**Descent and rotation stage for a birthing simulator**

**Who and why**
- We make maternal simulators and sell them through dealers to midwifery and nursing schools.
- The stage sits in the torso. It moves the manikin down the birth canal and turns it as it goes.
- A dealer's technician must be able to change either motor without realigning it.

**Performance**
- Travel at least 190 mm, at 30 mm/s.
- Push and hold 80 N. Survive 100 N along the travel at the ring's axis.
- Carry 2.9 kg of manikin and ring.
- Turn the ring at least 90° each way, with 5.8 N m at 30°/s.
- Report the trainee's pull, both ends of travel, the ring's home angle and a seated ring.
- When motor power is cut, the carriage stays movable by hand and doesn't run away.
- 20 deliveries a day for five years, with no oiling of the gearing.

**Fits into**
- The travel slopes down 17° toward the outlet, over a level torso floor.
- Torso: two pairs of M4 points 171 mm apart across, 67 mm from each other along the travel. A pair 83 mm apart lies 21 mm further forward, and a pair 56 mm apart another 73 mm on.
- Ring: 152 mm shell with a 2 mm hook on one side and a 3 mm tongue on the other. Its outer gear has 180 teeth of module 0.8. It goes in and out without tools.
- Host: 24 V, 40 W, with its own motor drivers; 5 V for sensors.

**Limits**
- 410 x 260 x 150 mm including all movement, without leads. 4 kg.
- Indoors, dry, 10 to 35 °C.

**Business**
- 200 a year.
- Factory cost under 900 euros.
- We are a machining and assembly shop. There is no money for moulds or casting patterns, and one fitter builds each unit.

## Design

**What the slope and the trainee ask**

Three forces matter along the travel: 80 N of push or hold, 100 N that must do no harm, and gravity. I expect a carriage of about 1.6 kg. With 2.9 kg on it, the slope pulls 4.5 x 9.81 x sin 17° = 13 N toward the outlet; empty, it pulls 4.6 N. The 100 N acts at the ring's axis, high above any drive under the saddle, so tilting will size the guides.

**A belt, because the pull must reach the motor**

A ball screw of 5 mm lead would need only 80 x 0.005 / (2π x 0.9) = 0.07 N m, and so a small motor. But the trainee's pull would then show as less than 0.07 N m of reaction, buried in friction. A plain lead screw might not move by hand at all.

A T5 belt on a 12-tooth pulley moves 60 mm a turn. The pitch radius is 9.55 mm, so 80 N gives 0.76 N m, which is easy to measure and to push back by hand. The price is a larger motor. A NEMA 23 stepper of 1.6 N m holds 1.6 / 0.00955 = 167 N, twice the need, and 30 mm/s is only 30 rev/min. It runs without an encoder, which serves the cost aim.

The shaft runs in two flanged ball bearings in the beam's cheeks, so the motor carries no belt load. A helical coupling joins the two.

Each run of the belt is set to 120 N. At 65 N the run behind the carriage would go slack at an 80 N push in roughly the first 90 mm of travel. 100 N at the ring and the return spring's 10 N can take at most 110 N from a run, so 120 N keeps it taut. The 10 N to spare must cover setting and cold, so the tension's tolerance is to be worked out.

A stalled motor then loads the drive shaft with up to 2 x 120 + 167 = 407 N. Its two bearings take 204 N each, of the 330 N or more that they are rated for at rest. Bending and torque together put some 135 MPa on the 6 mm shaft, and 303 yields at 190 or more. At the idler a run reaches about 190 N when the carriage stalls at the outlet, and each bearing there carries as much. A 4 x 9 mm bearing may be rated for only 180 N at rest, so I use 4 x 11 mm ones, rated for 230 N or more. The idler's 4 mm axle sees 190 x 5 / 6.3 = 151 MPa, which is little for hardened steel.

**Reading the pull where nothing moves**

A load cell under the saddle would need more moving wires, and would have to bear the manikin's weight and tilt. I measure the descent motor's reaction instead. Its mount is 7075 aluminium, slit so that a 6 x 6 mm neck is the only way from the motor to the beam. At 0.76 N m the shear there is 764 / (0.208 x 6³) = 17 MPa. I estimate 280 microstrain under a full-bridge gauge, to be calibrated. The cell also reads friction, the return spring, the carriage's weight on the slope and the motor's own weight, so the host must subtract an offset.

The motor is turned 17° about its shaft. On the slope its underside then lies parallel to the torso floor, and reaches 28 mm below the shaft instead of 34.

**Two small rails under a tall saddle**

The ring's axis is 92.5 mm above the belt's upper run, so 100 N gives 9.25 N m of pitch. One long size 9 block takes 18.6 N m, a factor of two, but a single rail would also carry the rotation motor hanging 80 mm to one side. Two rails 37.5 mm apart give a factor of four in pitch and take the side load as a couple.

The rails are 260 mm long, each pushed against a milled ledge. Between the end housings there are 263 mm. A 45 mm belt plate and two 2.5 mm pads leave 213 mm of travel. If the motor stalls, two pads share 167 N, or 2.5 MPa.

The belt plate grips nine belt teeth in grooves, and a tongue under the saddle holds the belt down over the middle ones. There is no clamp to adjust.

**Letting go without a brake**

A power-off brake draws current whenever the stage works, from the same 40 W, and it would lock the carriage against a hand. I use a 10 N constant-force spring that pulls toward home, and the host shorts the motor's windings when it cuts power. Empty, the spring beats the slope by about 5 N. Under full payload the slope wins by about 3 N, which the shorted motor has to damp.

**Turning the ring from outside it**

A 26-tooth pinion straight on the ring would put the motor's axis 82.4 mm from the ring's, and the motor's body would reach in to 54 mm, through the saddle. So a 40-tooth brass wheel stands between them. The motor's axis moves out to 110 mm, where the body just clears the saddle's 81 mm outer radius.

The ring then turns 4.5 times slower than the wheel. Rated torque is 1.3 N m at the wheel and 5.85 N m at the ring. The motor gives 1.3 x 26/40 = 0.85 N m for that, out of 2 N m holding. The wheel turns at 135°/s and the ring at 30°/s. An oil-soaked sintered bush on a ground 6 mm axle needs no oiling; the teeth run dry. The axle is held on both sides of the wheel, by the motor plate and the gear cover.

**Holding the ring down**

At a peak of 2.6 N m the wheel can lift the ring with 167 N. The far hook goes under a lip on the saddle, and a sprung latch takes the near tongue. The near horn is weakest where a notch for the descent motor leaves 20 x 5 mm. If it took all the lift, it would see 167 x 29 / 83 = 58 MPa, about a fifth of what 6061 yields at. A small switch beside the lip reports the seated ring.

**Made from bar, plate and sheet**

At 200 a year, without patterns or moulds, the beam, saddle, plates and latch are milled from 6061. The motor bracket, drum arm and latch tail are cut from sheet. Shafts and drum are turned, and the gears hobbed. This asks for open pockets with round corners and for holes from few sides. Motors, guides, belt, pulleys, bearings, spring and cable chain are bought. Dowels and pilot bores replace the fitter's alignment.

**Thirteen wires to a moving saddle**

The rotation motor, encoder, home board and ring switch need 13 wires. They lie loose in a cable chain of 18 mm bend radius and are tied at both ends. The chain's inner bars are split, so the finished harness is pressed in. The descent motor, pull gauge and end switches stay on the frame, each with its own plug.

**Building it, and changing a motor**

The bearings are pushed into the beam's cheeks first. On the bench the endless belt goes round both pulleys. Belt, pulleys and idler fork slide in from the front, and the drive shaft is pushed through its pulley. Mount, bracket and motor follow, then base plate, rails and belt plate. Saddle and gearing are built on the bench. The saddle is set on top, the belt is tensioned by a nut on the idler's stud, and the gearing is screwed to the saddle's front.

The descent motor leaves its coupling after 11 mm, which a notch in the base plate allows, and then moves rearward and out. The rotation motor draws backward with its pinion on, since 22.4 mm of teeth pass a 24 mm bore.

**Check against the brief**

- Travel: met, 213 mm. Speed: 30 mm/s planned, to be tested.
- Push and hold 80 N: the motor's holding torque covers it about twice, and at 120 N a run the belt stays taut. So tight a belt loads the pulleys' bearings more and adds friction to the pull signal; to be tested.
- 100 N at the ring's axis: met in the guides, with a factor of four in pitch; the belt is to be tested at it.
- Payload 2.9 kg: small beside the guides' rating; to be tested with the manikin.
- Rotation: range met, endless. 5.85 N m before gear losses, which the motor's spare torque covers, and 30°/s by calculation, to be tested.
- Signals: all wired, but the ring's home angle is missed until the home board's sensor is chosen. The pull is to be calibrated, and the end switches tested with their magnet.
- Power cut: missed in an outage. The carriage can be moved by hand, but slowly, against the shorted motor. In an outage the host may be unable to short it, and then only friction and the motor's detent, which a nudge can overcome, resist the slope's 3 N, or the spring's 5 N on an empty carriage. A relay that closes across the windings when it loses current must do this, and will take a little of the 40 W. That effort and the creep, empty and under full payload, are to be tested.
- Five years without oiling: to be tested. The gears are not sealed. Spring, belt and moving wires must be chosen for 20 x 365 x 5 = 36 500 deliveries.
- Motor change without realigning: met. Pilots and dowels place the shafts' axes. A bare rotation motor would need its pinion set at the right depth first, so we list motor and pinion as one spare part, which leaves our shop with the pinion already locked on, at the price of one pinion each.
- Torso and slope: met by layout, with hole pairs 171, 171, 83 and 56 mm apart across, and the motor turned 17°. Ring: the 76 mm seat radius leaves a 152 mm shell no play, so its tolerance must be set from the ring's.
- Size: met, 372 x 232 x 130 mm with the carriage's whole movement.
- Mass: 3.6 kg estimated, to be weighed.
- 24 V: met. 40 W: not shown. With both phases at 2.8 A, the two motors lose 2 x 2 x 2.8² = 31 W per ohm of phase resistance, and full work adds 5.4 W. Resistance and current limit must be settled, then tested.
- Indoors, 10 to 35 °C: the motors' heat in the torso at 35 °C is to be worked out and tested.
- Cost: not costed; parts and hours must be priced before release. Bought drive parts, an open-loop descent motor and no tooling serve it.

Two more points stay open. Steps lost in descent show only at the end switches; we must ask the host's designers whether that will do, or add an encoder. The rotation motor passes less than 0.8 mm above the base plate's rim, so that rim must stay clean, and the gap's tolerances are to be added up, and the gap then checked under load.

The model that follows doesn't yet contain the relay or the home sensor. Next:
1. Settle with the host's designers where the relay sits, what feeds its coil, and how it opens before the motor drivers start. Release waits for this.
2. Settle with them what on the ring can mark its home angle, since the brief names no mark, and choose the sensor to suit. Release waits for this too.

design.py (build123d, millimetres) builds the pieces and their assembly, and ends with product, the parts list, where each made piece names the folder of its shop programs. Its other words: bodies: what moves as one, the first standing still; joins: how the copies of a body hold; joints: a tree, each at 0 in the pose drawn; stops: copies that meet at the end of a range; couples: gears, screws, belts and cables; springs: their two ends; cables: drawn only; order: each copy with the way it comes from, and how far; show: about six seconds of the product at work; stands: false if it is held, hung or bolted down; mounted: what a wall, door or bench holds; slings: cloth or cord fast to two bodies; part_of: the larger machine; in_place: wound, tied or threaded where it sits; carries: the load of its use; yearly: how many are made in a year; spec: the ratings, loads, sizes and flows of such a product; drives: what moves each axis; tools: tool points with their payload. Part 1 of 3:

FILE: design.py
"""Fetal descent and rotation mechanism of a birthing simulator: a belt stage carries a saddle, whose gear turns the manikin's ring."""

import math

from build123d import *


# Threads and screws
PITCH = {2: 0.4, 3: 0.5, 4: 0.7, 5: 0.8}
CLEAR = {2: 2.4, 3: 3.4, 4: 4.5, 5: 5.5}
CAP_HEAD = {2: (3.8, 2, 1.5), 3: (5.5, 3, 2.5), 4: (7, 4, 3)}  # ISO 4762: across, high, key
BUTTON_HEAD = {3: (5.7, 1.65, 2), 4: (7.6, 2.2, 2.5)}  # ISO 7380
SUNK_HEAD = {3: 6.72}  # ISO 10642
DRILL_POINT = 118
WASHER = {2: (2.2, 5, 0.3), 3: (3.2, 7, 0.5), 4: (4.3, 9, 0.8), 5: (5.3, 10, 1)}  # ISO 7089: bore, outside, thickness
LEAD_IN, PRESS, LIGHT_PRESS = 0.3, 0.02, 0.01
G6_UNDER = 0.01  # the idler's and the gear's axles are ground to g6, to slide into their bearings

# Base plate
BASE_X0, BASE_X1, BASE_W, BASE_T, BASE_R, BASE_REAR_R = 38, 152, 180, 5, 8, 2
CUTOUT_X, CUTOUT_Y, CUTOUT_W, CUTOUT_R = 46, -58, 30, 4  # lets the descent motor be drawn out of its coupling
RIM_Y, RIM_H = 77, 0.8
BASE_HOLE = CLEAR[4]
BASE_HOLES = [(x, s * y) for x, y in ((59, 85.5), (126, 85.5), (147, 41.5)) for s in (-1, 1)]
RIM_HOLES, HARNESS_HOLE = [p for p in BASE_HOLES if p[1] > RIM_Y], BASE_HOLES[-1]
BASE_BORE, BASE_FLOOR = 8, 2  # the torso's ISO 4762 M4 heads sink here, 0.8 under the rotation motor's path and under the harness
TIE_AT = (90, -62)

# Beam; its heights count from its underside
BEAM_Z = 21
BEAM_X0, BEAM_X1, BEAM_W = -15, 310.5, 47
SEAT_H, HOUSING_H, HOUSING_W, HOUSING_R = 10, 23.5, 45, 3
REAR_X1, FRONT_X0, BEAM_RAMP = 19, 282, 3
SLOT_W, SLOT_X0, SLOT_R = 22, -5, 5.5
LEDGE_H, LEDGE_GAP = 1.2, 9  # the rails are pushed against these ledges, which end short of the housings
WALL_H = 17  # rear cross wall
EAR_XS, EAR_L, EAR_W, EAR_T, EAR_R, EAR_ROOT = (76, 220), 18, 68, 5, 6, 2.5
EAR_SLOT_Y, EAR_SLOT_L = 28, 10
WEB_H, FRONT_WEB_L = 2.8, 8  # webs under the belt
AXIS_H, DRIVE_X = 13.5, 8
RELIEF_R, RELIEF_Y = 10.5, -16.5
GROOVE_W, GROOVE_H, GROOVE_X0, GROOVE_R = 28.4, 16.2, 281, 10  # the fork's way
SIGHT_D, SIGHT_XS, SIGHT_H = 2, (293.5, 296.5), 12.5
SIDE_HOLE_H = 5
END_T, END_SCREW_Y, END_EDGE = 4, 18, 0.8
PAD_SIZE, PAD_H, REAR_PAD_Y, FRONT_PAD_Y = (5.5, 6, 2.5), 20.25, 13.75, 17.25

# Size 9 miniature ball guides
RAIL_X0, RAIL_L, RAIL_W, RAIL_H, RAIL_WAIST, RAIL_Y, RAIL_PITCH = 20, 260, 9, 6.5, 7.4, 18.75, 20
RAIL_HOLE, RAIL_BORE, RAIL_SINK = 3.5, 6, 3.5
BLOCK_L, BLOCK_STEEL, BLOCK_W, BLOCK_H, BLOCK_GAP, BLOCK_BX, BLOCK_BY, BLOCK_DEEP = 39.9, 29.9, 20, 10, 2, 16, 15, 3  # long MGN9H blocks, 18.6 N m in pitch each
RAIL_XS = [RAIL_X0 + RAIL_PITCH * (k + 0.5) for k in range(RAIL_L // RAIL_PITCH)]

# T5 belt drive
BELT_PITCH, BELT_W, BELT_TEETH, BELT_T = 5, 16, 125, 1
TOOTH_ROOT, TOOTH_TIP, TOOTH_H = 2.65, 1.78, 1.2
PULLEY_TEETH, PULLEY_FACE, PULLEY_L, PULLEY_FLANGE = 12, 17, 19, 21
PULLEY_R = PULLEY_TEETH * BELT_PITCH / (2 * math.pi)
PULLEY_GROOVE = (3.4, 1.8, 1.95)  # mouth, floor, depth
BELT_SPAN = (BELT_TEETH - PULLEY_TEETH) * BELT_PITCH / 2
IDLER_X = DRIVE_X + BELT_SPAN
SHAFT_D, SHAFT_Y0, SHAFT_FLAT, SHAFT_EDGE, SHAFT_UNDERCUT = 6, -24, 0.5, 0.5, (4.7, 0.8)  # its flats drive the D-bore pulley and the coupling
DRIVE_BEARING = (6, 13, 5, 8.2)  # F686: bore, outside, width, over the inner ring
FAR_BEARING = (5, 13, 4, 7.8)  # F695, whose journal passes through the pulley's D-bore
BEARING_FLANGE_D, DRIVE_FLANGE_T, FAR_FLANGE_T = 15, 1.1, 1
IDLER_BEARING = (4, 11, 4, 6)  # 694, for 120 N in each run of the belt
SPACER_D, SPACER_BORE, SPACER_L = 5.5, 4.1, 1.4
FORK_W, FORK_H, FORK_BACK, FORK_IN, FORK_OUT, FORK_R = 28, 16, 5.5, 12, 17, 3.5
STUD_L, NUT_H, LOCK_NUT_H = 23, 4.7, 2.5
COUPLING_D, COUPLING_L, COUPLING_Y, COUPLING_SCREW = 19, 22, -17, 3.5
COUPLING_RELIEF = (7, 8)  # bore and length under the helix, which touches neither shaft

# NEMA 23 steppers
MOTOR_S, MOTOR_R, MOTOR_FLAT, MOTOR_FLANGE, MOTOR_CAP = 56.4, 4, 37, 5, 10
MOTOR_PITCH, MOTOR_HOLE, PILOT_D, PILOT_H, MOTOR_SHAFT, MOTOR_SHAFT_FLAT = 47.14, 5.1, 38.1, 1.6, 6.35, 0.5
DESCENT_L, DESCENT_SHAFT_L, DESCENT_TILT = 65, 21, 17
ROTATION_L, ROTATION_SHAFT_L = 80, 15
ENCODER_W, ENCODER_T, ENCODER_NOSE = 30, 14, 19
REAR_BORE, REAR_SINK, LEAD_PITCH = 9, 1.5, 1.6

# Descent motor's bracket and mount
BRACKET_Y, BRACKET_T, BRACKET_S, BRACKET_R, BRACKET_X1 = -45, 4, 57, 6, 65
BRACKET_KNEE = (50, 14)  # where the gusset meets the tail
MOUNT_X0, MOUNT_X1, MOUNT_NOSE, MOUNT_GAP = 20, 64, 7, 0.5
MOUNT_DOWEL_XS, MOUNT_SCREW_XS, BRACKET_SCREW_XS, MOUNT_BORE, MOUNT_GRIP = (36, 61), (42, 55), (30, 48.5), 6, 10  # dowels put the motor on the drive shaft's axis
# The mount is a torque cell: a slit leaves a square neck as the only way from the motor to the beam, and 80 N of traction gives 280 microstrain on it
OUTER_BAR, MOUNT_SLIT, NECK, NECK_R = 5, 3, 6, 1
NECK_X, NECK_Y = MOUNT_X0 + NECK / 2, BRACKET_Y + OUTER_BAR + NECK / 2
GAUGE_SIZE = (5.6, 3.8, 1)

# Hall switches
HALL_L, HALL_W, HALL_T, HALL_PITCH = 25.5, 9, 3, 17
HOME_AT, FRONT_HALL_X = (40.5, -34), 266
HALL_SPACER_L, HALL_SPACER_T = 26, 3
MAGNET_D, MAGNET_H, MAGNET_SUNK, MAGNET_AT = 6, 15, 5.5, (6, -33.5)  # neodymium, south pole down

# Constant-force spring
DRUM_X, DRUM_D, DRUM_W, DRUM_CORE, DRUM_FLANGE, DRUM_AXLE = -9.5, 30, 15.6, 27.6, 1.3, 6
STRIP_W, STRIP_T, COIL_D = 12.7, 0.25, 29.8
ARM_W, ARM_T, ARM_Y, ARM_TOE, ARM_SCREW_YS = 11, 3, SLOT_W / 2, 10.5, (0, 6.5)
AXLE_L, AXLE_HEAD_D, AXLE_HEAD_T, AXLE_SLOT = 16, 9, 2.5, (1.5, 1.2)

# Saddle; v counts up from the ring's axis, angles from below toward the far horn
SADDLE_X, SADDLE_L, RING_R, ARM_R = 61, 32, 76, 81
FOOT_V, FOOT_W, FOOT_BLEND = -89.5, 76, 6.5
TONGUE_L, TONGUE_H = 22, 2.5  # under the foot, keeps the belt in the plate's grooves
FAR_Y, FAR_V, FAR_HEEL, TAB_L, TAB_H, TAB_ROOT = 81.5, -11, -27, 20, 5, 2
# The ring's far hook goes 2 under the tab's lip before the near side is latched, and its sole at v = -15.5 presses the switch
LIP_T, LIP_DEPTH = 2.5, 2.5
RING_LEAD_IN = 2  # on the tab's ends and the jaw's cheeks
NEAR_Y, NEAR_V, NEAR_HEEL, SEAT_Y, SEAT_HEEL = -85, -6, -23, -76, -39
NOTCH_L, NOTCH_Y, NOTCH_V = 12, -51, -37
SCALLOP_D, SCALLOP_L, SCALLOP_DEPTH, SCALLOP_ANGLE = 12, 6, 1, -34  # under the arm, clears the motor bracket's corner at home
JAW_W, JAW_V = 18, -17
POCKET_L, POCKET_W, POCKET_V, POCKET_R, WAY_W, POTTING_W = 20, 30, -80, 3, 7, 16
SADDLE_BX, OUTER_BORE, INNER_BORE = 10, 7, 6
OUTER_SCREW, INNER_SCREW, BLOCK_REACH, PLATE_REACH = 16, 12, 2.5, 4.5  # the rear row goes into the blocks, the front row into the belt plate
ANCHOR_X, STRIP_END = -11, 4.5  # the screw of the spring's end
SWITCH_V = -23.5
BOARD_L, BOARD_W, BOARD_T, BOARD_R, BOARD_PLAY = 18, 14, 1, 2, 0.2  # it lies in a fitted recess

# Belt plate
PLATE_T, PLATE_L, PLATE_W, PLATE_R = 6, 45, 60, 2
BUFFER_H, BLOCK_ROOM = 3, BLOCK_L + 0.5  # its ends reach down round the blocks, and meet the whole face of the pads
BLOCK_SCREW, HEAD_SLOT = 5, 6  # the heads of the blocks' front screws lie in open slots under the saddle
GRIP_TEETH, GRIP_W, GRIP_L, GRIP_R, GRIP_DEPTH, CHANNEL_W, CHANNEL_H = 9, 2.75, 17.6, 1.1, 1.25, 16.4, TONGUE_H + BELT_T
LUG_L, LUG_Y0, LUG_Y1, LUG_ROOT = 15, 33, 47, 3.5

# Latch
PIVOT_Y, PIVOT_V, PIVOT_D, PIVOT_L, SHOULDER_THREAD = -80, -18, 4, 25, 7
LATCH_BORE = PIVOT_D + 0.05
LATCH_W, LATCH_BACK, LATCH_FACE, LATCH_FOOT, LATCH_OPEN = 17.6, -84, -76.6, -27, 13
LATCH_NOSE = -75  # rests on the jaw's floor when the latch is shut
# The ring's own weight takes its tongue past the ramp. The tongue, 3 thick, reaches to y = -80.5 and pulls straight above the pivot, so it can't cam the hook open
HOOK_Y, HOOK_V, HOOK_RAMP, THROAT_Y, THROAT_H = -79.2, -10.5, 25, -81, 4.5
TAIL_T, TAIL_V0, TAIL_V1, TAIL_R, TAIL_SCREW_X, TAIL_SCREW_V = 2, -10, -40, 3, 4.75, -24
BUTTON_V = -34  # the finger presses this screw's head, and its shank guides the spring
SPRING_D, SPRING_WIRE, SPRING_COILS, SPRING_FREE, SPRING_HOLE, SPRING_SUNK = 4.5, 0.4, 9, 14.5, 4.8, 3

MODULE, PINION_TEETH, GEAR_TEETH, RING_TEETH, BACKLASH, GEAR_FACE = 0.8, 26, 40, 180, 0.06, 6
MOTOR_ORBIT, MOTOR_ANGLE = 110, 46.5
GEAR_ORBIT = MODULE * (RING_TEETH + GEAR_TEETH) / 2
GEAR_CENTRES = MODULE * (PINION_TEETH + GEAR_TEETH) / 2
GEAR_LEAD = math.acos((MOTOR_ORBIT**2 + GEAR_ORBIT**2 - GEAR_CENTRES**2) / (2 * MOTOR_ORBIT * GEAR_ORBIT))
GEAR_AT = (GEAR_ORBIT * math.sin(GEAR_LEAD), MOTOR_ORBIT - GEAR_ORBIT * math.cos(GEAR_LEAD))  # from the motor's axis: up the horn, inward
GEAR_HUB, GEAR_BOSS, BUSH_D, BUSH_L, GEAR_AXLE_D, GEAR_AXLE_L = 14, 0.4, 10, 6, 6, 24
PINION_HUB, PINION_HUB_L, PINION_Z = 15, 7, 0.5
MOTOR_PLATE_T, MOTOR_PLATE_LIP, MOTOR_PLATE_BORE, PILOT_DEPTH = 9, 0.4, 24, 2
PLATE_SCREWS = [(-16.5, 3), (16.5, -3), (-13, 20)]

# Gear cover
COVER_T, COVER_R0, COVER_R1, COVER_FROM, COVER_TO, COVER_ROOM, COVER_BLEND = 8.5, 78, 88, -62, 73, 7, 4
COVER_LOBE = [(-24, 34), (-21, 0), (-8, -15), (8, -15), (22, -6), (33, 14), (33, 32)]  # round the motor's axis
GEAR_ROOM, PINION_ROOM, WINDOW_R, WINDOW_FROM = 17.8, 12.2, 82, 32
COVER_SCREW_R, COVER_SCREW_ANGLES, COVER_DOWEL_ANGLES, COVER_BORE, COVER_SINK = 83, (-23, -13, 13, 23), (-18, 18), 6, 3.3
DOWEL_D, DOWEL_L = 3, 10

# Subminiature switch, which the ring's shell presses when it is seated
SWITCH_L, SWITCH_H, SWITCH_T, SWITCH_BELOW, SWITCH_PITCH = 19.8, 10.2, 6.4, 2.9, 9.5
SWITCH_TABS, SWITCH_TAB = (-8, 0.8, 8), (0.5, 6.4, 3.2)  # solder tabs COM, NO and NC, and their size

# Cable chain
CHAIN_Y, CHAIN_W, CHAIN_H, CHAIN_WALL, CHAIN_PITCH, CHAIN_END = 40.25, 11.5, 10, 1.5, 11, 14
CHAIN_FIXED_X, CHAIN_FLOOR, CHAIN_KNUCKLE, CHAIN_SPLIT = 113, 2, 3, 0.6
CHAIN_LINKS, CHAIN_MOVING_X, CHAIN_POST = 16, 26, (3.2, 6, 10)  # the upper run stands on a spacer, which widens the bend to a radius of 18

# Wires and plugs
WIRE_D, FINE_D, WIRE_STEP, TRUNK_LAY, LEAD_LAY = 1.3, 1, 5, 50, 30  # 22 and 26 AWG; a lay is the length of one twist
TRUNK_D, QUAD_D, TIED_D = 5.8, 2.7, 5
LAYER_GAP, WIRE_PITCH, FINE_PITCH = 1.25, 1.35, 1.1  # in the chain the wires lie untwisted, in two loose layers
PLUG_L, PLUG_BODY, PLUG_WALL, PLUG_CAVITY, PLUG_LATCH, SOCKET_L = 14, 7.4, 0.85, 4, 2.2, 17
MAIN_WAYS, MOTOR_WAYS = (8, 2, 3, 6.85), (2, 2, 3, 6.85)  # columns, rows, pitch, height: Micro-Fit 3.0
HALL_WAYS, SIGNAL_WAYS, ENCODER_WAYS = (3, 1, 2.54, 3.4), (4, 1, 2.54, 3.4), (5, 1, 2.54, 5.8)  # SL and KK 254
BOARD_WAYS, SWITCH_WAYS = (3, 1, 2, 3), (2, 1, 2, 3)  # in-line, 2 mm pitch
GAUGE_PLUG_L, SLEEVE_L, SLEEVE_T = 23, 24, 0.3
TIE_W, TIE_T, TIE_HEAD, TIE_EYE, TIE_EYE_T, TIE_REACH, TIE_H = 2.5, 1, 4.5, 9, 1.8, 10, 9
RELIEF_TIE_X, RELIEF_TIE_H, SADDLE_TIE = 132, CHAIN_H / 2, (23, -84.5)  # hold the harness at both ends of the chain
PAD_X, PAD_PITCH = -6.5, 2.5  # wire pads of the home board

# Levels and travel
AXIS_Z = BEAM_Z + AXIS_H
SEAT_Z = BEAM_Z + SEAT_H
BLOCK_Z = SEAT_Z + BLOCK_H
FOOT_Z = BLOCK_Z + PLATE_T
RING_Z = FOOT_Z - FOOT_V
SADDLE_X0, SADDLE_X1 = SADDLE_X - SADDLE_L / 2, SADDLE_X + SADDLE_L / 2
SOLE_V, BOARD_V = FOOT_V - TONGUE_H, POCKET_V - BOARD_T
STRIP_Z = FOOT_Z - STRIP_T
DRUM_Z = STRIP_Z + COIL_D / 2
BLOCK_X = (BLOCK_BX - SADDLE_BX) / 2  # the middle of blocks and belt plate, from the saddle's
PLATE_X0, PLATE_X1 = BLOCK_X - PLATE_L / 2, BLOCK_X + PLATE_L / 2
HOME, OUT = REAR_X1 + PAD_SIZE[2] - SADDLE_X - PLATE_X0, FRONT_X0 - PAD_SIZE[2] - SADDLE_X - PLATE_X1
BLOCK_YS = [s * RAIL_Y + b * BLOCK_BY / 2 for s in (-1, 1) for b in (-1, 1)]
REAR_ROW, FRONT_ROW, BLOCK_ROW = ([(x, y) for y in BLOCK_YS] for x in (-SADDLE_BX / 2, SADDLE_BX / 2, BLOCK_X + BLOCK_BX / 2))
SCREW_TIPS = [(x, y, FOOT_V - reach) for row, reach in ((REAR_ROW, PLATE_T + BLOCK_REACH), (FRONT_ROW, PLATE_REACH)) for x, y in row]
OUTER_SEATS = [(x, y, v + OUTER_SCREW) for x, y, v in SCREW_TIPS if abs(y) > RAIL_Y]
INNER_SEATS = [(x, y, v + INNER_SCREW) for x, y, v in SCREW_TIPS if abs(y) < RAIL_Y]
BLOCK_SEAT = BLOCK_SCREW - BLOCK_REACH
MOTOR_HOLES = [(a * MOTOR_PITCH / 2, b * MOTOR_PITCH / 2) for a in (-1, 1) for b in (-1, 1)]
GRIP_XS = [BLOCK_X + (k - (GRIP_TEETH - 1) / 2) * BELT_PITCH for k in range(GRIP_TEETH)]
BELT_PHASE = (SADDLE_X + GRIP_XS[0] - DRIVE_X) % BELT_PITCH
CHAIN_SCREWS = [x + CHAIN_END / 2 for x in (CHAIN_FIXED_X, CHAIN_MOVING_X)]
DOWEL_HOLE, DOWEL_DEPTH = DOWEL_D - LIGHT_PRESS, DOWEL_L / 2 + 0.8
HALL_XS = (-HALL_PITCH / 2, HALL_PITCH / 2)
UP, DOWN = (Align.CENTER, Align.CENTER, Align.MIN), (Align.CENTER, Align.CENTER, Align.MAX)

# Blind threads: size, length of thread, depth drilled
RAIL_TAP, ARM_TAP, END_TAP, HALL_TAP, COVER_TAP, ANCHOR_TAP, AXLE_TAP = (3, 6.5, 8), (3, 7.5, 9.5), (3, 7.5, 9.5), (3, 7, 9), (3, 8, 10), (3, 5.7, 6.5), (4, 7.5, 10)
MOUNT_TAP, SHAFT_TAP, TIE_TAP = (3, 7, 9), (3, 6.5, 8), (3, 5.5, 7)


def polar(r, angle):
    """A point at r from the ring's axis, as (y, v)."""
    return r * math.sin(math.radians(angle)), -r * math.cos(math.radians(angle))


def turned(point, angle, about=(0, 0)):
    c, s = math.cos(math.radians(angle)), math.sin(math.radians(angle))
    return about[0] + point[0] * c - point[1] * s, about[1] + point[0] * s + point[1] * c


def by_motor(point):
    """A point given from the rotation motor's axis, as (y, v)."""
    return turned(point, MOTOR_ANGLE, polar(MOTOR_ORBIT, MOTOR_ANGLE))


def on_circle(r, v):
    return math.sqrt(r * r - v * v)


def facing(origin, way):
    """A place on a face that looks along way."""
    return Plane(origin=origin, z_dir=way).location


def near(vertices, *points):
    return [min(vertices, key=lambda v: math.hypot(v.X - x, v.Y - y)) for x, y in points]


def lathed(*outline):
    """A solid of revolution about z from its (r, z) outline."""
    with BuildPart(mode=Mode.PRIVATE) as body:
        with BuildSketch(Plane.XZ):
            Polygon(*outline, align=None)
        revolve(axis=Axis.Z)
    return body.part


def point_of(d):
    return d / 2 / math.tan(math.radians(DRILL_POINT / 2))


def drilled(d, depth):
    return lathed((0, 0), (0, -depth - point_of(d)), (d / 2, -depth), (d / 2, 0))


def tapped(d, thread, depth):
    core = d - PITCH[d]
    return lathed((0, 0), (0, -depth - point_of(core)), (core / 2, -depth), (core / 2, -thread), (d / 2, -thread), (d / 2, 0))


def lead_in(d):
    return lathed((0, 0), (0, -LEAD_IN), (d / 2, -LEAD_IN), (d / 2 + LEAD_IN, 0))


def ring_outline(bore, outside, z0, z1, edge):
    r0, r1 = bore / 2, outside / 2
    return (r0 + edge, z0), (r1 - edge, z0), (r1, z0 + edge), (r1, z1 - edge), (r1 - edge, z1), (r0 + edge, z1), (r0, z1 - edge), (r0, z0 + edge)


def pin_outline(d, z0, z1, edge):
    return (0, z0), (d / 2 - edge, z0), (d / 2, z0 + edge), (d / 2, z1 - edge), (d / 2 - edge, z1), (0, z1)


# ---------------------------------------------------------------- frame


def base_outline():
    with BuildSketch(mode=Mode.PRIVATE) as outline:
        with Locations(((BASE_X0 + BASE_X1) / 2, 0)):
            Rectangle(BASE_X1 - BASE_X0, BASE_W)
        fillet(outline.vertices().group_by(Axis.X)[-1], BASE_R)
        with Locations((CUTOUT_X, CUTOUT_Y)):
            RectangleRounded(2 * CUTOUT_W, CUTOUT_W, CUTOUT_R, align=(Align.MAX, Align.CENTER), mode=Mode.SUBTRACT)
        fillet(outline.vertices().group_by(Axis.X)[0], BASE_REAR_R)
    return outline.sketch


BASE_M4 = [(EAR_XS[0], s * EAR_SLOT_Y) for s in (-1, 1)]
BASE_M3 = [TIE_AT, (CHAIN_SCREWS[0], CHAIN_Y), (RELIEF_TIE_X, CHAIN_Y - TIE_REACH)]


def make_base_plate():
    with BuildPart() as plate:
        with BuildSketch(Plane.XY.offset(-BASE_T)):
            add(base_outline())
        extrude(amount=BASE_T + RIM_H)
        with Locations((BASE_X0, RIM_Y, 0)):
            Box(BASE_X1 - BASE_X0, BASE_W, RIM_H, align=(Align.MIN, Align.MAX, Align.MIN), mode=Mode.SUBTRACT)
        for d, spots in ((BASE_HOLE, BASE_HOLES), (4, BASE_M4), (3, BASE_M3)):
            with Locations(*spots):
                Hole(d / 2)
        with BuildSketch(Plane.XY.offset(BASE_FLOOR - BASE_T)):
            with Locations(*[(x, y + BASE_BORE / 2) for x, y in RIM_HOLES]):
                SlotCenterToCenter(BASE_BORE, BASE_BORE, rotation=90)
            with Locations(HARNESS_HOLE):
                Circle(BASE_BORE / 2)
        extrude(amount=BASE_T, mode=Mode.SUBTRACT)
    return plate.part


def beam_outline(ears=True, root=EAR_ROOT):
    side = [(BEAM_X0, HOUSING_W / 2), (REAR_X1, HOUSING_W / 2), (REAR_X1 + BEAM_RAMP, BEAM_W / 2), (FRONT_X0 - BEAM_RAMP, BEAM_W / 2), (FRONT_X0, HOUSING_W / 2), (BEAM_X1, HOUSING_W / 2)]
    with BuildSketch(mode=Mode.PRIVATE) as outline:
        Polygon(*[(x, -y) for x, y in side], *side[::-1], align=None)
        if ears:
            with Locations(*[(x, 0) for x in EAR_XS]):
                RectangleRounded(EAR_L, EAR_W, EAR_R)
            fillet(near(outline.vertices(), *[(x + a * EAR_L / 2, s * BEAM_W / 2) for x in EAR_XS for a in (-1, 1) for s in (-1, 1)]), root)
    return outline.sketch


def ledge_outline():
    with BuildSketch(mode=Mode.PRIVATE) as outline:
        with Locations(((REAR_X1 + FRONT_X0) / 2, 0)):
            Rectangle(FRONT_X0 - REAR_X1 - 2 * LEDGE_GAP, 2 * RAIL_Y - RAIL_W)
    return outline.sketch


BEARING_SEAT = DRIVE_BEARING[1] - LIGHT_PRESS
WINDOWS = list(zip((SLOT_X0, *(x + EAR_L / 2 for x in EAR_XS)), (*(x - EAR_L / 2 for x in EAR_XS), BEAM_X1 - FRONT_WEB_L)))


def side_holes(xs, y=-BEAM_W / 2):
    """Places on a face that looks toward the descent motor."""
    return [facing((x, y, SIDE_HOLE_H), (0, -1, 0)) for x in xs]


def make_beam():
    with BuildPart() as beam:
        extrude(beam_outline(), EAR_T)
        extrude(beam_outline(ears=False), SEAT_H)
        extrude(ledge_outline(), SEAT_H + LEDGE_H)
        for x0, x1 in ((BEAM_X0, REAR_X1), (FRONT_X0, BEAM_X1)):
            with Locations((x0, 0, 0)):
                Box(x1 - x0, HOUSING_W, HOUSING_H, align=(Align.MIN, Align.CENTER, Align.MIN))
        fillet(beam.edges().filter_by(Axis.X).group_by(Axis.Z)[-1], HOUSING_R)
        with BuildSketch(Plane.XY.offset(WEB_H)):  # the belt's way
            with Locations((SLOT_X0, 0)):
                RectangleRounded(BEAM_X1 - BEAM_X0 + SLOT_W, SLOT_W, SLOT_R, align=(Align.MIN, Align.CENTER))
        extrude(amount=HOUSING_H, mode=Mode.SUBTRACT)
        with BuildSketch():
            for x0, x1 in WINDOWS:
                with Locations(((x0 + x1) / 2, 0)):
                    RectangleRounded(x1 - x0, SLOT_W, SLOT_R)
            with Locations(*[(x, s * EAR_SLOT_Y) for x in EAR_XS for s in (-1, 1)]):
                SlotOverall(EAR_SLOT_L, CLEAR[4])
        extrude(amount=EAR_T, mode=Mode.SUBTRACT)
        with Locations((BEAM_X0, 0, WALL_H)):
            Box(REAR_X1 - BEAM_X0, SLOT_W, HOUSING_H, align=(Align.MIN, Align.CENTER, Align.MIN), mode=Mode.SUBTRACT)
        with BuildSketch(Plane.XY.offset(AXIS_H)):
            with Locations((GROOVE_X0 - GROOVE_R, 0)):
                RectangleRounded(2 * (BEAM_X1 - GROOVE_X0), GROOVE_W, GROOVE_R, align=(Align.MIN, Align.CENTER))
        extrude(amount=GROOVE_H / 2, both=True, mode=Mode.SUBTRACT)
        with BuildSketch(Plane.XZ.offset(-RELIEF_Y)):  # room for the coupling
            with Locations((DRIVE_X, AXIS_H)):
                Circle(RELIEF_R)
                Rectangle(2 * RELIEF_R, HOUSING_H, align=(Align.CENTER, Align.MIN))
            with Locations((DRIVE_X, SEAT_H)):
                Rectangle(HOUSING_H, HOUSING_H, align=(Align.MIN, Align.MIN))
        extrude(amount=BEAM_W / 2, mode=Mode.SUBTRACT)
        with Locations(facing((DRIVE_X, 0, AXIS_H), (0, 1, 0))):  # N7 seats of the F686 and F695 bearings
            Hole(BEARING_SEAT / 2)
        with Locations(*[facing((x, -HOUSING_W / 2, SIGHT_H), (0, -1, 0)) for x in SIGHT_XS]):
            Cylinder(SIGHT_D / 2, HOUSING_W / 2, align=DOWN, mode=Mode.SUBTRACT)
        for tool, spots in (
            (tapped(*RAIL_TAP), [(x, s * RAIL_Y, SEAT_H) for x in RAIL_XS for s in (-1, 1)]),
            (tapped(*ARM_TAP), [(DRUM_X, y, WALL_H) for y in ARM_SCREW_YS]),
            (tapped(*HALL_TAP), side_holes([FRONT_HALL_X + x for x in HALL_XS])),
            (tapped(*MOUNT_TAP), side_holes(MOUNT_SCREW_XS)),
            (drilled(DOWEL_HOLE, DOWEL_DEPTH), side_holes(MOUNT_DOWEL_XS)),
            (tapped(*END_TAP), [facing((BEAM_X1, s * END_SCREW_Y, AXIS_H), (1, 0, 0)) for s in (-1, 1)]),
        ):
            with Locations(*spots):
                add(tool, mode=Mode.SUBTRACT)
    return beam.part


def end_outline():
    with BuildSketch(mode=Mode.PRIVATE) as outline:
        with Locations((0, HOUSING_H / 2 - AXIS_H)):
            RectangleRounded(HOUSING_W, HOUSING_H, HOUSING_R)
    return outline.sketch


def make_end_plate():
    with BuildPart() as plate:
        extrude(end_outline(), END_T)
        chamfer(plate.edges().group_by(Axis.Z)[-1], END_EDGE)
        Hole(CLEAR[5] / 2)
        with Locations(*[(s * END_SCREW_Y, 0, END_T) for s in (-1, 1)]):
            CounterSinkHole(CLEAR[3] / 2, SUNK_HEAD[3] / 2, counter_sink_angle=90)
    return plate.part


def fork_outline():
    with BuildSketch(mode=Mode.PRIVATE) as outline:
        with Locations((-FORK_BACK, 0)):
            Rectangle(FORK_BACK + FORK_OUT, FORK_W, align=(Align.MIN, Align.CENTER))
        chamfer(outline.vertices(), 0.8)
        with Locations((FORK_IN, 0)):
            RectangleRounded(2 * FORK_OUT, SLOT_W, FORK_R, align=(Align.MAX, Align.CENTER), mode=Mode.SUBTRACT)
    return outline.sketch


IDLER_PIN_D = IDLER_BEARING[0] - G6_UNDER
FORK_HOLE = IDLER_PIN_D - PRESS


def make_idler_fork():
    with BuildPart() as fork:
        extrude(fork_outline(), FORK_H / 2, both=True)
        with Locations(facing((0, 0, 0), (0, 1, 0))):
            Hole(FORK_HOLE / 2)
        with Locations(facing((FORK_OUT, 0, 0), (1, 0, 0))):
            Hole(5 / 2)
    return fork.part


def make_idler_spacer():
    return lathed(*ring_outline(SPACER_BORE, SPACER_D, 0, SPACER_L, 0.05))


SHOULDER_Y = SLOT_W / 2 - FAR_FLANGE_T
SHAFT_Y1 = SHOULDER_Y + FAR_BEARING[2] - 0.2
SHAFT_FLATS = ((SHAFT_Y0, COUPLING_Y), (-SHOULDER_Y, SHOULDER_Y))


def make_drive_shaft():
    r, journal, (neck, width) = SHAFT_D / 2, FAR_BEARING[0] / 2, SHAFT_UNDERCUT
    with BuildPart() as shaft:
        add(lathed((0, SHAFT_Y0), (r - SHAFT_EDGE, SHAFT_Y0), (r, SHAFT_Y0 + SHAFT_EDGE), (r, SHOULDER_Y), (neck / 2, SHOULDER_Y), (neck / 2, SHOULDER_Y + width),
                   (journal, SHOULDER_Y + width), (journal, SHAFT_Y1 - LEAD_IN), (journal - LEAD_IN, SHAFT_Y1), (0, SHAFT_Y1)))
        for z0, z1 in SHAFT_FLATS:
            with Locations((0, r - SHAFT_FLAT, z0)):
                Box(SHAFT_D, SHAFT_D, z1 - z0, align=(Align.CENTER, Align.MIN, Align.MIN), mode=Mode.SUBTRACT)
        tool = tapped(*SHAFT_TAP)
        with Locations((0, 0, SHAFT_Y1)):
            add(tool, mode=Mode.SUBTRACT)
    return shaft.part


def bracket_outline():
    """Seen from the motor, about its axis."""
    corners = [turned((a * BRACKET_S / 2, b * BRACKET_S / 2), DESCENT_TILT) for a, b in ((1, 1), (-1, 1), (-1, -1), (1, -1))]
    low, end = MOUNT_GAP - AXIS_H, BRACKET_X1 - DRIVE_X
    root = (corners[3][0] - (low - corners[3][1]) * math.tan(math.radians(DESCENT_TILT)), low)
    tail = [root, (end, low), (end, SEAT_H + 1 - AXIS_H), (BRACKET_KNEE[0] - DRIVE_X, BRACKET_KNEE[1] - AXIS_H)]
    with BuildSketch(mode=Mode.PRIVATE) as outline:
        Polygon(*corners, *tail, align=None)
        fillet(near(outline.vertices(), *corners[:3], tail[3]), BRACKET_R)
        fillet(near(outline.vertices(), *tail[1:3]), 2)
        chamfer(near(outline.vertices(), corners[3]), 1)
    return outline.sketch


BRACKET_M4 = [turned(p, DESCENT_TILT) for p in MOTOR_HOLES]
BRACKET_HOLES, BRACKET_DOWELS = ([(x - DRIVE_X, SIDE_HOLE_H - AXIS_H) for x in xs] for xs in (BRACKET_SCREW_XS, MOUNT_DOWEL_XS))
BRACKET_BORE = PILOT_D + 0.04  # centres the NEMA 23 pilot


def make_motor_bracket():
    with BuildPart() as bracket:
        extrude(bracket_outline(), BRACKET_T)
        for d, spots in ((BRACKET_BORE, [(0, 0)]), (4, BRACKET_M4), (DOWEL_HOLE, BRACKET_DOWELS)):
            with Locations(*spots):
                Hole(d / 2)
        with Locations(*[(*p, BRACKET_T) for p in BRACKET_HOLES]):
            CounterSinkHole(CLEAR[3] / 2, SUNK_HEAD[3] / 2, counter_sink_angle=90)
        tool = lead_in(BRACKET_BORE)
        with Locations((0, 0, BRACKET_T)):
            add(tool, mode=Mode.SUBTRACT)
    return bracket.part


def mount_outline():
    y0, y1 = BRACKET_Y, -BEAM_W / 2
    with BuildSketch(mode=Mode.PRIVATE) as outline:
        Polygon((MOUNT_X0, y0), (MOUNT_X1, y0), (MOUNT_X1, y1), (MOUNT_X0 + MOUNT_NOSE, y1), (MOUNT_X0, y1 - MOUNT_NOSE), align=None)
        fillet(outline.vertices(), 2)
    return outline.sketch


MOUNT_TOP, MOUNT_DOWEL_HOLE = SEAT_H - MOUNT_GAP, DOWEL_D + 0.01
SLIT_X, SLIT_Y = MOUNT_X0 + NECK + MOUNT_SLIT / 2, BRACKET_Y + OUTER_BAR + MOUNT_SLIT / 2
SLIT_LINE = [(MOUNT_X1 + MOUNT_SLIT, SLIT_Y), (SLIT_X, SLIT_Y), (SLIT_X, NECK_Y + NECK / 2)]
HOME_HOLES = [(HOME_AT[0] + x, HOME_AT[1]) for x in HALL_XS]


def make_motor_mount():
    with BuildPart() as mount:
        with BuildSketch(Plane.XY.offset(MOUNT_GAP)):
            add(mount_outline())
            for a, b in zip(SLIT_LINE, SLIT_LINE[1:]):
                SlotCenterPoint((Vector(a) + Vector(b)) / 2, b, MOUNT_SLIT, mode=Mode.SUBTRACT)
        extrude(amount=MOUNT_TOP - MOUNT_GAP)
        with BuildSketch(Plane.YZ.offset(MOUNT_X0)):  # thins the neck from above and below
            with Locations(*[(NECK_Y, SIDE_HOLE_H + s * NECK) for s in (-1, 1)]):
                RectangleRounded(NECK, NECK, NECK_R)
        extrude(amount=SLIT_X - MOUNT_X0, mode=Mode.SUBTRACT)
        with Locations(*side_holes(MOUNT_SCREW_XS, BRACKET_Y)):
            CounterBoreHole(CLEAR[3] / 2, MOUNT_BORE / 2, -BRACKET_Y - BEAM_W / 2 - MOUNT_GRIP)
        with Locations(*side_holes(MOUNT_DOWEL_XS, BRACKET_Y)):
            Hole(MOUNT_DOWEL_HOLE / 2)
        with Locations(*side_holes(BRACKET_SCREW_XS, BRACKET_Y)):
            Cylinder(3 / 2, OUTER_BAR + MOUNT_SLIT / 2, align=DOWN, mode=Mode.SUBTRACT)
        with Locations(*HOME_HOLES):
            Hole(3 / 2)
    return mount.part


def hall_spacer_outline():
    with BuildSketch(mode=Mode.PRIVATE) as outline:
        RectangleRounded(HALL_SPACER_L, SEAT_H, 1.5)
    return outline.sketch


def make_sensor_spacer():
    with BuildPart() as spacer:
        extrude(hall_spacer_outline(), HALL_SPACER_T)
        with Locations(*[(x, 0) for x in HALL_XS]):
            Hole(CLEAR[3] / 2)
    return spacer.part


ARM_H = DRUM_Z - BEAM_Z - WALL_H


def make_drum_arm():
    with BuildPart() as arm:
        with BuildSketch(Plane.YZ) as section:
            Polygon((-ARM_Y, 0), (ARM_TOE, 0), (ARM_TOE, ARM_T), (ARM_T - ARM_Y, ARM_T), (ARM_T - ARM_Y, ARM_H), (-ARM_Y, ARM_H), align=None)
            fillet(near(section.vertices(), (-ARM_Y, 0)), 2 * ARM_T)
            fillet(near(section.vertices(), (ARM_T - ARM_Y, ARM_T)), ARM_T)
        extrude(amount=ARM_W / 2, both=True)
        with Locations(facing((0, -ARM_Y, ARM_H), (0, 1, 0))):
            Cylinder(ARM_W / 2, ARM_T, align=UP)
            Hole(CLEAR[4] / 2)
        with Locations(*[(0, y) for y in ARM_SCREW_YS]):
            Hole(CLEAR[3] / 2)
    return arm.part


AXLE_D = DRUM_AXLE - 0.1


def make_drum_axle():
    r, top = AXLE_D / 2, AXLE_L + AXLE_HEAD_T
    with BuildPart() as axle:
        add(lathed((0, 0), (r - LEAD_IN, 0), (r, LEAD_IN), (r, AXLE_L), (AXLE_HEAD_D / 2, AXLE_L), (AXLE_HEAD_D / 2, top), (0, top)))
        tool = tapped(*AXLE_TAP)
        with Locations(facing((0, 0, 0), (0, 0, -1))):
            add(tool, mode=Mode.SUBTRACT)
        with Locations((0, 0, top)):
            Box(2 * AXLE_HEAD_D, *AXLE_SLOT, align=DOWN, mode=Mode.SUBTRACT)
    return axle.part


DRUM_BORE = DRUM_AXLE


def make_spring_drum():
    r0, r1, r2, w, inner = DRUM_BORE / 2, DRUM_CORE / 2, DRUM_D / 2, DRUM_W / 2, DRUM_W / 2 - DRUM_FLANGE
    half = [(r0, w - LEAD_IN), (r0 + LEAD_IN, w), (r2 - LEAD_IN, w), (r2, w - LEAD_IN), (r2, inner), (r1, inner)]
    return lathed(*half, *[(r, -z) for r, z in half[::-1]])


# ---------------------------------------------------------------- carriage


def belt_plate_outline():
    y, lug = PLATE_W / 2, PLATE_X0 - LUG_L
    corners = [(PLATE_X0, -y), (PLATE_X1, -y), (PLATE_X1, y), (PLATE_X0 + LUG_L / 2, LUG_Y1), (lug, LUG_Y1), (lug, LUG_Y0), (PLATE_X0, y - LUG_ROOT)]
    with BuildSketch(mode=Mode.PRIVATE) as outline:
        Polygon(*corners, align=None)
        fillet(near(outline.vertices(), corners[-1]), LUG_ROOT)
        fillet(near(outline.vertices(), *corners[:-1]), PLATE_R)
    return outline.sketch


def grip_outline():
    with BuildSketch(mode=Mode.PRIVATE) as outline:
        RectangleRounded(GRIP_W, GRIP_L, GRIP_R)
    return outline.sketch


LUG_HOLE = (CHAIN_SCREWS[1] - SADDLE_X, CHAIN_Y)
HEAD_LINES = [((x, y), (x, math.copysign(LUG_Y1, y) if abs(y) > RAIL_Y else 0)) for x, y in BLOCK_ROW]


def make_belt_plate():
    with BuildPart() as plate:
        with BuildSketch(Plane.XY.offset(-BUFFER_H)):
            add(belt_plate_outline())
        extrude(amount=BUFFER_H + PLATE_T)
        with Locations((BLOCK_X, 0, 0)):  # 16 x 15 pattern and length of the MGN9H blocks
            Box(BLOCK_ROOM, 2 * LUG_Y1, BUFFER_H, align=DOWN, mode=Mode.SUBTRACT)
        with Locations((BLOCK_X, 0, PLATE_T)):
            Box(PLATE_L, CHANNEL_W, CHANNEL_H, align=DOWN, mode=Mode.SUBTRACT)
        with BuildSketch(Plane.XY.offset(PLATE_T)):  # grooves for the T5 teeth
            with Locations(*[(x, 0) for x in GRIP_XS]):
                add(grip_outline())
        extrude(amount=-CHANNEL_H - GRIP_DEPTH, mode=Mode.SUBTRACT)
        with BuildSketch(Plane.XY.offset(BLOCK_SEAT)):
            for a, b in HEAD_LINES:
                SlotCenterPoint((Vector(a) + Vector(b)) / 2, b, HEAD_SLOT)
        extrude(amount=PLATE_T, mode=Mode.SUBTRACT)
        with Locations(*REAR_ROW, *BLOCK_ROW):
            Hole(CLEAR[3] / 2)
        with Locations(*FRONT_ROW, LUG_HOLE):
            Hole(3 / 2)
    return plate.part


def saddle_outline():
    """Seen from the front, about the ring's axis."""
    y, root = FOOT_W / 2, -on_circle(ARM_R, FOOT_W / 2)
    far_tip, near_tip = (on_circle(RING_R, FAR_V), FAR_V), (-on_circle(RING_R, NEAR_V), NEAR_V)
    far_root, near_root = (on_circle(ARM_R, FAR_HEEL - 6), FAR_HEEL - 6), (-on_circle(ARM_R, SEAT_HEEL - 8), SEAT_HEEL - 8)
    waist = (SEAT_Y, NEAR_HEEL + NEAR_Y - SEAT_Y + 3)
    with BuildSketch(mode=Mode.PRIVATE) as outline:
        with BuildLine():
            Polyline((-y, root), (-y, SOLE_V), (y, SOLE_V), (y, root))
            RadiusArc((y, root), far_root, -ARM_R)
            Polyline(far_root, (FAR_Y, FAR_HEEL), (FAR_Y, FAR_V), far_tip)
            ThreePointArc(far_tip, (0, -RING_R), near_tip)
            Polyline(near_tip, (NEAR_Y, NEAR_V), (NEAR_Y, NEAR_HEEL), waist, (SEAT_Y, SEAT_HEEL), near_root)
            RadiusArc(near_root, (-y, root), -ARM_R)
        make_face()
        fillet(near(outline.vertices(), (-y, root), (y, root), far_root, near_root, waist), FOOT_BLEND)
        fillet(near(outline.vertices(), (FAR_Y, FAR_V), (NEAR_Y, NEAR_V), (NEAR_Y, NEAR_HEEL), far_tip, near_tip), 1)
    return outline.sketch


def pocket_outline():
    with BuildSketch(mode=Mode.PRIVATE) as outline:
        RectangleRounded(POCKET_L, POCKET_W, POCKET_R)
    return outline.sketch


def recess_outline():
    with BuildSketch(mode=Mode.PRIVATE) as outline:
        RectangleRounded(BOARD_L + BOARD_PLAY, BOARD_W + BOARD_PLAY, BOARD_R)
    return outline.sketch


def tongue_outline():
    with BuildSketch(mode=Mode.PRIVATE) as outline:
        with Locations((SADDLE_L / 2, 0)):
            Rectangle(TONGUE_L, BELT_W, align=(Align.MAX, Align.CENTER))
    return outline.sketch


SCALLOP_AT = polar(ARM_R - SCALLOP_DEPTH + SCALLOP_D / 2, SCALLOP_ANGLE)
SPRING_DEPTH = SPRING_SUNK - point_of(SPRING_HOLE - SPRING_D)  # the spring's rim stands on the drill's cone
COVER_SCREWS = [polar(COVER_SCREW_R, a) for a in COVER_SCREW_ANGLES]
COVER_DOWELS = [polar(COVER_SCREW_R, a) for a in COVER_DOWEL_ANGLES]
SWITCH_XS = (-SWITCH_PITCH / 2, SWITCH_PITCH / 2)


def make_saddle():
    front = SADDLE_L / 2
    with BuildPart() as saddle:
        with BuildSketch(Plane.YZ):  # seat of the 152 mm ring
            add(saddle_outline())
        extrude(amount=front, both=True)
        with BuildSketch(Plane.XY.offset(SOLE_V)):
            Rectangle(SADDLE_L, FOOT_W)
            add(tongue_outline(), mode=Mode.SUBTRACT)
        extrude(amount=TONGUE_H, mode=Mode.SUBTRACT)
        with BuildSketch(Plane.XZ.offset(-FAR_Y)) as shoulders:  # of the tab that the ring hooks over
            root = (TAB_L / 2, FAR_V - TAB_H)
            Polygon(root, (front, FAR_V - TAB_H), (front, FAR_V), (TAB_L / 2 - RING_LEAD_IN, FAR_V), (TAB_L / 2, FAR_V - RING_LEAD_IN), align=None)
            fillet(near(shoulders.vertices(), root), TAB_ROOT)
            mirror(about=Plane.YZ)
        extrude(amount=FOOT_W / 2, mode=Mode.SUBTRACT)
        with Locations((0, FAR_Y, FAR_V - LIP_T)):  # undercut for the hook
            Box(SADDLE_L, LIP_DEPTH, TAB_H - LIP_T, align=(Align.CENTER, Align.MAX, Align.MAX), mode=Mode.SUBTRACT)
        with Locations((-front, NOTCH_Y, NOTCH_V)):  # clears the descent motor at home
            Box(NOTCH_L, FOOT_W, FOOT_W, align=(Align.MIN, Align.MAX, Align.MAX), mode=Mode.SUBTRACT)
        with Locations(facing((-front, *SCALLOP_AT), (1, 0, 0))):
            Cylinder(SCALLOP_D / 2, SCALLOP_L, align=UP, mode=Mode.SUBTRACT)
        with BuildSketch(Plane.XZ.offset(-NEAR_Y)):  # jaw for the latch
            Polygon((0, JAW_V), (JAW_W / 2, JAW_V), (JAW_W / 2, NEAR_V - RING_LEAD_IN), (JAW_W / 2 + RING_LEAD_IN, NEAR_V), (0, NEAR_V), align=None)
            mirror(about=Plane.YZ)
        extrude(amount=-FOOT_W / 2, mode=Mode.SUBTRACT)
        with Locations((0, SEAT_Y, JAW_V)):
            Box(JAW_W, FOOT_W, FOOT_W, align=(Align.CENTER, Align.MAX, Align.CENTER), mode=Mode.SUBTRACT)
        with BuildSketch(Plane.XY.offset(POCKET_V)):
            add(pocket_outline())
            Rectangle(front, WAY_W, align=(Align.MAX, Align.CENTER))
        extrude(amount=RING_R / 4, mode=Mode.SUBTRACT)
        with BuildSketch(Plane.XY.offset(BOARD_V)):
            add(recess_outline())
        extrude(amount=BOARD_T, mode=Mode.SUBTRACT)
        with Locations(*REAR_ROW, *FRONT_ROW):
            Hole(CLEAR[3] / 2)
        for d, seats in ((OUTER_BORE, OUTER_SEATS), (INNER_BORE, INNER_SEATS)):
            with Locations(*seats):
                Cylinder(d / 2, RING_R / 2, align=UP, mode=Mode.SUBTRACT)
        with Locations(facing((0, PIVOT_Y, PIVOT_V), (1, 0, 0))):
            Hole(3 / 2)
            Cylinder(LATCH_BORE / 2, front, align=UP, mode=Mode.SUBTRACT)
        with Locations(*[facing((x, FAR_Y, SWITCH_V), (0, 1, 0)) for x in SWITCH_XS]):
            Cylinder(2 / 2, RING_R / 4, align=DOWN, mode=Mode.SUBTRACT)
        for tool, spots in (
            (tapped(*COVER_TAP), [facing((front, *p), (1, 0, 0)) for p in COVER_SCREWS]),
            (drilled(DOWEL_HOLE, DOWEL_DEPTH), [facing((front, *p), (1, 0, 0)) for p in COVER_DOWELS]),
            (tapped(*ANCHOR_TAP), [facing((ANCHOR_X, 0, FOOT_V), (0, 0, -1))]),
            (tapped(*TIE_TAP), [facing((-front, *SADDLE_TIE), (-1, 0, 0))]),
            (drilled(MAGNET_D + 0.1, MAGNET_SUNK), [facing((*MAGNET_AT, FOOT_V), (0, 0, -1))]),
            (drilled(SPRING_HOLE, SPRING_DEPTH), [facing((0, SEAT_Y, BUTTON_V), (0, -1, 0))]),
        ):
            with Locations(*spots):
                add(tool, mode=Mode.SUBTRACT)
    return saddle.part


def latch_outline():
    """Seen from the front, about the pivot."""
    back, face, nose, seat, tip = (y - PIVOT_Y for y in (LATCH_BACK, LATCH_FACE, LATCH_NOSE, SEAT_Y, HOOK_Y))
    top, foot, jaw, hook = (v - PIVOT_V for v in (NEAR_V, LATCH_FOOT, JAW_V, HOOK_V))
    c, s = math.cos(math.radians(LATCH_OPEN)), math.sin(math.radians(LATCH_OPEN))
    heel = ((seat + foot * s) / c, foot), (face, (face * c - seat) / s)  # lies flat on the saddle when the latch is open
    crest = tip - (top - hook) * math.tan(math.radians(HOOK_RAMP))
    with BuildSketch(mode=Mode.PRIVATE) as outline:
        Polygon((back, foot), *heel, (nose, jaw), (nose, hook - THROAT_H), (tip, hook), (crest, top), (back, top), align=None)
        fillet(near(outline.vertices(), (back, top), heel[0]), 1)
    return outline.sketch


def make_latch():
    with BuildPart() as latch:
        extrude(latch_outline(), LATCH_W / 2, both=True)
        Hole(LATCH_BORE / 2)
        with Locations((THROAT_Y - PIVOT_Y, HOOK_V - PIVOT_V), (LATCH_FACE - PIVOT_Y, JAW_V - PIVOT_V)):  # under the hook, and under the nose
            Box(LATCH_W, THROAT_H, LATCH_W, align=(Align.MIN, Align.MAX, Align.CENTER), mode=Mode.SUBTRACT)
        with Locations(*[facing((0, TAIL_SCREW_V - PIVOT_V, s * TAIL_SCREW_X), (1, 0, 0)) for s in (-1, 1)]):
            Hole(2 / 2)
    return latch.part


TAIL_HOLES = [(s * TAIL_SCREW_X, TAIL_SCREW_V - PIVOT_V) for s in (-1, 1)]
BUTTON_AT = (0, BUTTON_V - PIVOT_V)


def tail_outline():
    with BuildSketch(mode=Mode.PRIVATE) as outline:
        with Locations((0, (TAIL_V0 + TAIL_V1) / 2 - PIVOT_V)):
            RectangleRounded(LATCH_W, TAIL_V0 - TAIL_V1, TAIL_R)
        with Locations(*TAIL_HOLES):
            Circle(CLEAR[2] / 2, mode=Mode.SUBTRACT)
    return outline.sketch


def make_latch_tail():
    with BuildPart() as tail:
        extrude(tail_outline(), TAIL_T)
        with Locations(BUTTON_AT):
            Hole(3 / 2)
    return tail.part


SPRING_FITTED = SEAT_Y + SPRING_SUNK - LATCH_BACK


def make_latch_spring():
    with BuildPart() as spring:
        Cylinder(SPRING_D / 2, SPRING_FITTED, align=UP)
        Hole(SPRING_D / 2 - SPRING_WIRE)
    return spring.part


def motor_plate_outline():
    with BuildSketch(mode=Mode.PRIVATE) as outline:
        with Locations((0, MOTOR_PLATE_LIP / 2)):
            RectangleRounded(MOTOR_S, MOTOR_S + MOTOR_PLATE_LIP, MOTOR_R)
    return outline.sketch


GEAR_PIN_D = GEAR_AXLE_D - G6_UNDER
PILOT_SEAT, AXLE_SEAT = PILOT_D + 0.1, GEAR_PIN_D - 1.5 * PRESS

def make_motor_plate():
    with BuildPart() as plate:  # NEMA 23 face on z = 0
        extrude(motor_plate_outline(), MOTOR_PLATE_T)
        Cylinder(PILOT_SEAT / 2, PILOT_DEPTH, align=UP, mode=Mode.SUBTRACT)
        for d, spots in ((MOTOR_PLATE_BORE, [(0, 0)]), (AXLE_SEAT, [GEAR_AT]), (4, MOTOR_HOLES), (3, PLATE_SCREWS)):
            with Locations(*spots):
                Hole(d / 2)
        tools = lead_in(PILOT_SEAT), lead_in(AXLE_SEAT)
        for tool, spot in zip(tools, ((0, 0), GEAR_AT)):
            with Locations(facing((*spot, 0), (0, 0, -1))):
                add(tool, mode=Mode.SUBTRACT)
    return plate.part


def sector(r0, r1, a0, a1):
    with BuildSketch(mode=Mode.PRIVATE) as band:
        with BuildLine():
            ThreePointArc(*[polar(r1, a) for a in (a0, (a0 + a1) / 2, a1)])
            ThreePointArc(*[polar(r0, a) for a in (a0, (a0 + a1) / 2, a1)])
            for a in (a0, a1):
                Line(polar(r0, a), polar(r1, a))
        make_face()
    return band.sketch


def cover_outline():
    """Seen from the front, about the ring's axis."""
    lobe = [by_motor(p) for p in COVER_LOBE]
    band = sector(COVER_R0, COVER_R1, COVER_FROM, COVER_TO)
    with BuildSketch(mode=Mode.PRIVATE) as outline:
        Polygon(*lobe, align=None)
        Circle(COVER_R0 + 1, mode=Mode.SUBTRACT)
        add(band)
        ends = [polar(r, a) for r in (COVER_R0, COVER_R1) for a in (COVER_FROM, COVER_TO)]
        tips = near(outline.vertices(), *ends)
        fillet([v for v in outline.vertices() if v not in tips and math.hypot(v.X, v.Y) > COVER_R1 - 0.1], COVER_BLEND)
        fillet(near(outline.vertices(), *ends), 1)
    return outline.sketch


def gear_room():
    window = sector(COVER_R0 - 12, WINDOW_R, WINDOW_FROM, MOTOR_ANGLE + math.degrees(GEAR_LEAD))
    with BuildSketch(mode=Mode.PRIVATE) as room:
        add(window)
        fillet(near(room.vertices(), polar(WINDOW_R, WINDOW_FROM)), 3)
        for r, spot in ((GEAR_ROOM, GEAR_AT), (PINION_ROOM, (0, 0))):
            with Locations(by_motor(spot)):
                Circle(r)
    return room.sketch


COVER_HOLES = COVER_SCREWS + [by_motor(p) for p in PLATE_SCREWS]
COVER_AXLE_HOLE, COVER_DOWEL_HOLE = GEAR_AXLE_D + 0.02, DOWEL_D + 0.02


def make_gear_cover():
    with BuildPart() as cover:
        extrude(cover_outline(), COVER_T)
        extrude(gear_room(), COVER_ROOM, mode=Mode.SUBTRACT)
        for d, spots in ((COVER_AXLE_HOLE, [by_motor(GEAR_AT)]), (COVER_DOWEL_HOLE, COVER_DOWELS)):
            with Locations(*spots):
                Hole(d / 2)
        with Locations(*[(*p, COVER_T) for p in COVER_HOLES]):
            CounterBoreHole(CLEAR[3] / 2, COVER_BORE / 2, COVER_SINK)
    return cover.part


def spur_outline(teeth):
    """Involute teeth of 20 degrees; one tooth points along x."""
    pitch = MODULE * teeth / 2
    base, root, tip = pitch * math.cos(math.radians(20)), pitch - 1.25 * MODULE, pitch + MODULE
    involute = lambda r: math.sqrt(max(r * r / base**2 - 1, 0)) - math.acos(min(base / r, 1))
    half = lambda r: math.degrees((math.pi * MODULE / 2 - BACKLASH) / (2 * pitch) + involute(pitch) - involute(r))
    step, radii = 360 / teeth, (root, pitch, tip)
    with BuildSketch(mode=Mode.PRIVATE) as outline:
        with BuildLine():
            for k in range(teeth):
                rising, falling = ([turned((r, 0), k * step + s * half(r)) for r in radii] for s in (-1, 1))
                ThreePointArc(*rising)
                Line(rising[-1], falling[-1])
                ThreePointArc(*falling)
                Line(falling[0], turned((root, 0), (k + 1) * step - half(root)))
        make_face()
    return outline.sketch


def make_drive_gear():
    with BuildPart() as gear:
        extrude(spur_outline(GEAR_TEETH), GEAR_FACE)
        with Locations((0, 0, -GEAR_BOSS)):
            Cylinder(GEAR_HUB / 2, GEAR_FACE + 2 * GEAR_BOSS, align=UP)
        Hole(BUSH_D / 2)
        tool = lead_in(BUSH_D)
        with Locations((0, 0, GEAR_FACE + GEAR_BOSS)):
            add(tool, mode=Mode.SUBTRACT)
    return gear.part


PINION_BORE = MOTOR_SHAFT + 0.01


def make_motor_pinion():
    with BuildPart() as pinion:
        extrude(spur_outline(PINION_TEETH), GEAR_FACE)
        Cylinder(PINION_HUB / 2, PINION_HUB_L, align=DOWN)
        Hole(PINION_BORE / 2)
        tool = lead_in(PINION_BORE)
        with Locations(facing((0, 0, -PINION_HUB_L), (0, 0, -1))):
            add(tool, mode=Mode.SUBTRACT)
        with Locations(facing((0, 0, -PINION_HUB_L / 2), (0, 1, 0))):
            Cylinder(3 / 2, PINION_HUB, align=UP, mode=Mode.SUBTRACT)
    return pinion.part


def make_home_board():
    with BuildPart() as board:
        with BuildSketch():
            RectangleRounded(BOARD_L, BOARD_W, BOARD_R)
        extrude(amount=BOARD_T)
    return board.part


# ---------------------------------------------------------------- bought parts


def shank(d, length):
    return (0, -length), (0.38 * d, -length), (d / 2, 0.12 * d - length)


def socketed(body, key, top, depth):
    with BuildPart() as screw:
        add(body)
        with BuildSketch(Plane.XY.offset(top)):
            RegularPolygon(key / 2, 6, major_radius=False)
        extrude(amount=-depth, mode=Mode.SUBTRACT)
    return screw.part


def make_cap_screw(d, length):
    head, high, key = CAP_HEAD[d]
    return socketed(lathed(*shank(d, length), (d / 2, 0), (head / 2, 0), (head / 2, 0.9 * high), (0.45 * head, high), (0, high)), key, high, 0.55 * high)


def make_button_screw(d, length):
    head, high, key = BUTTON_HEAD[d]
    with BuildPart() as screw:
        with BuildSketch(Plane.XZ):
            with BuildLine():
                Polyline((0.22 * head, high), (0, high), *shank(d, length), (d / 2, 0), (head / 2, 0), (head / 2, 0.15 * high))
                RadiusArc((head / 2, 0.15 * high), (0.22 * head, high), -0.6 * head)
            make_face()
        revolve(axis=Axis.Z)
    return socketed(screw.part, key, high, 0.6 * high)


def make_sunk_screw(d, length):
    r = SUNK_HEAD[d] / 2
    return socketed(lathed(*shank(d, length), (d / 2, d / 2 - r), (r, 0), (0, 0)), 2, 0, 1.2)


def make_set_screw(d, length):
    return socketed(lathed(*shank(d, length), (d / 2, 0), (0, 0)), d / 2, 0, 1.2)


def make_shoulder_screw(length):
    r = (PIVOT_D - 0.02) / 2
    return socketed(lathed(*shank(3, SHOULDER_THREAD), (1.5, 0), (r, 0), (r, length), (3.5, length), (3.5, length + 2.7), (3.2, length + 3), (0, length + 3)), 2, length + 3, 1.5)


def make_stud():
    return lathed(*pin_outline(5, -STUD_L, 0, 0.6))


def make_nut(high):
    with BuildPart() as nut:
        with BuildSketch():
            RegularPolygon(4, 6, major_radius=False)
        extrude(amount=high)
        add(lathed(*pin_outline(9.6, 0, high, 0.8)), mode=Mode.INTERSECT)
        Hole(5 / 2)
    return nut.part


def make_washer(d):
    bore, outside, thick = WASHER[d]
    return lathed(*ring_outline(bore, outside, 0, thick, 0.05))


def make_dowel(d, length):
    return lathed(*pin_outline(d, 0, length, d / 10))
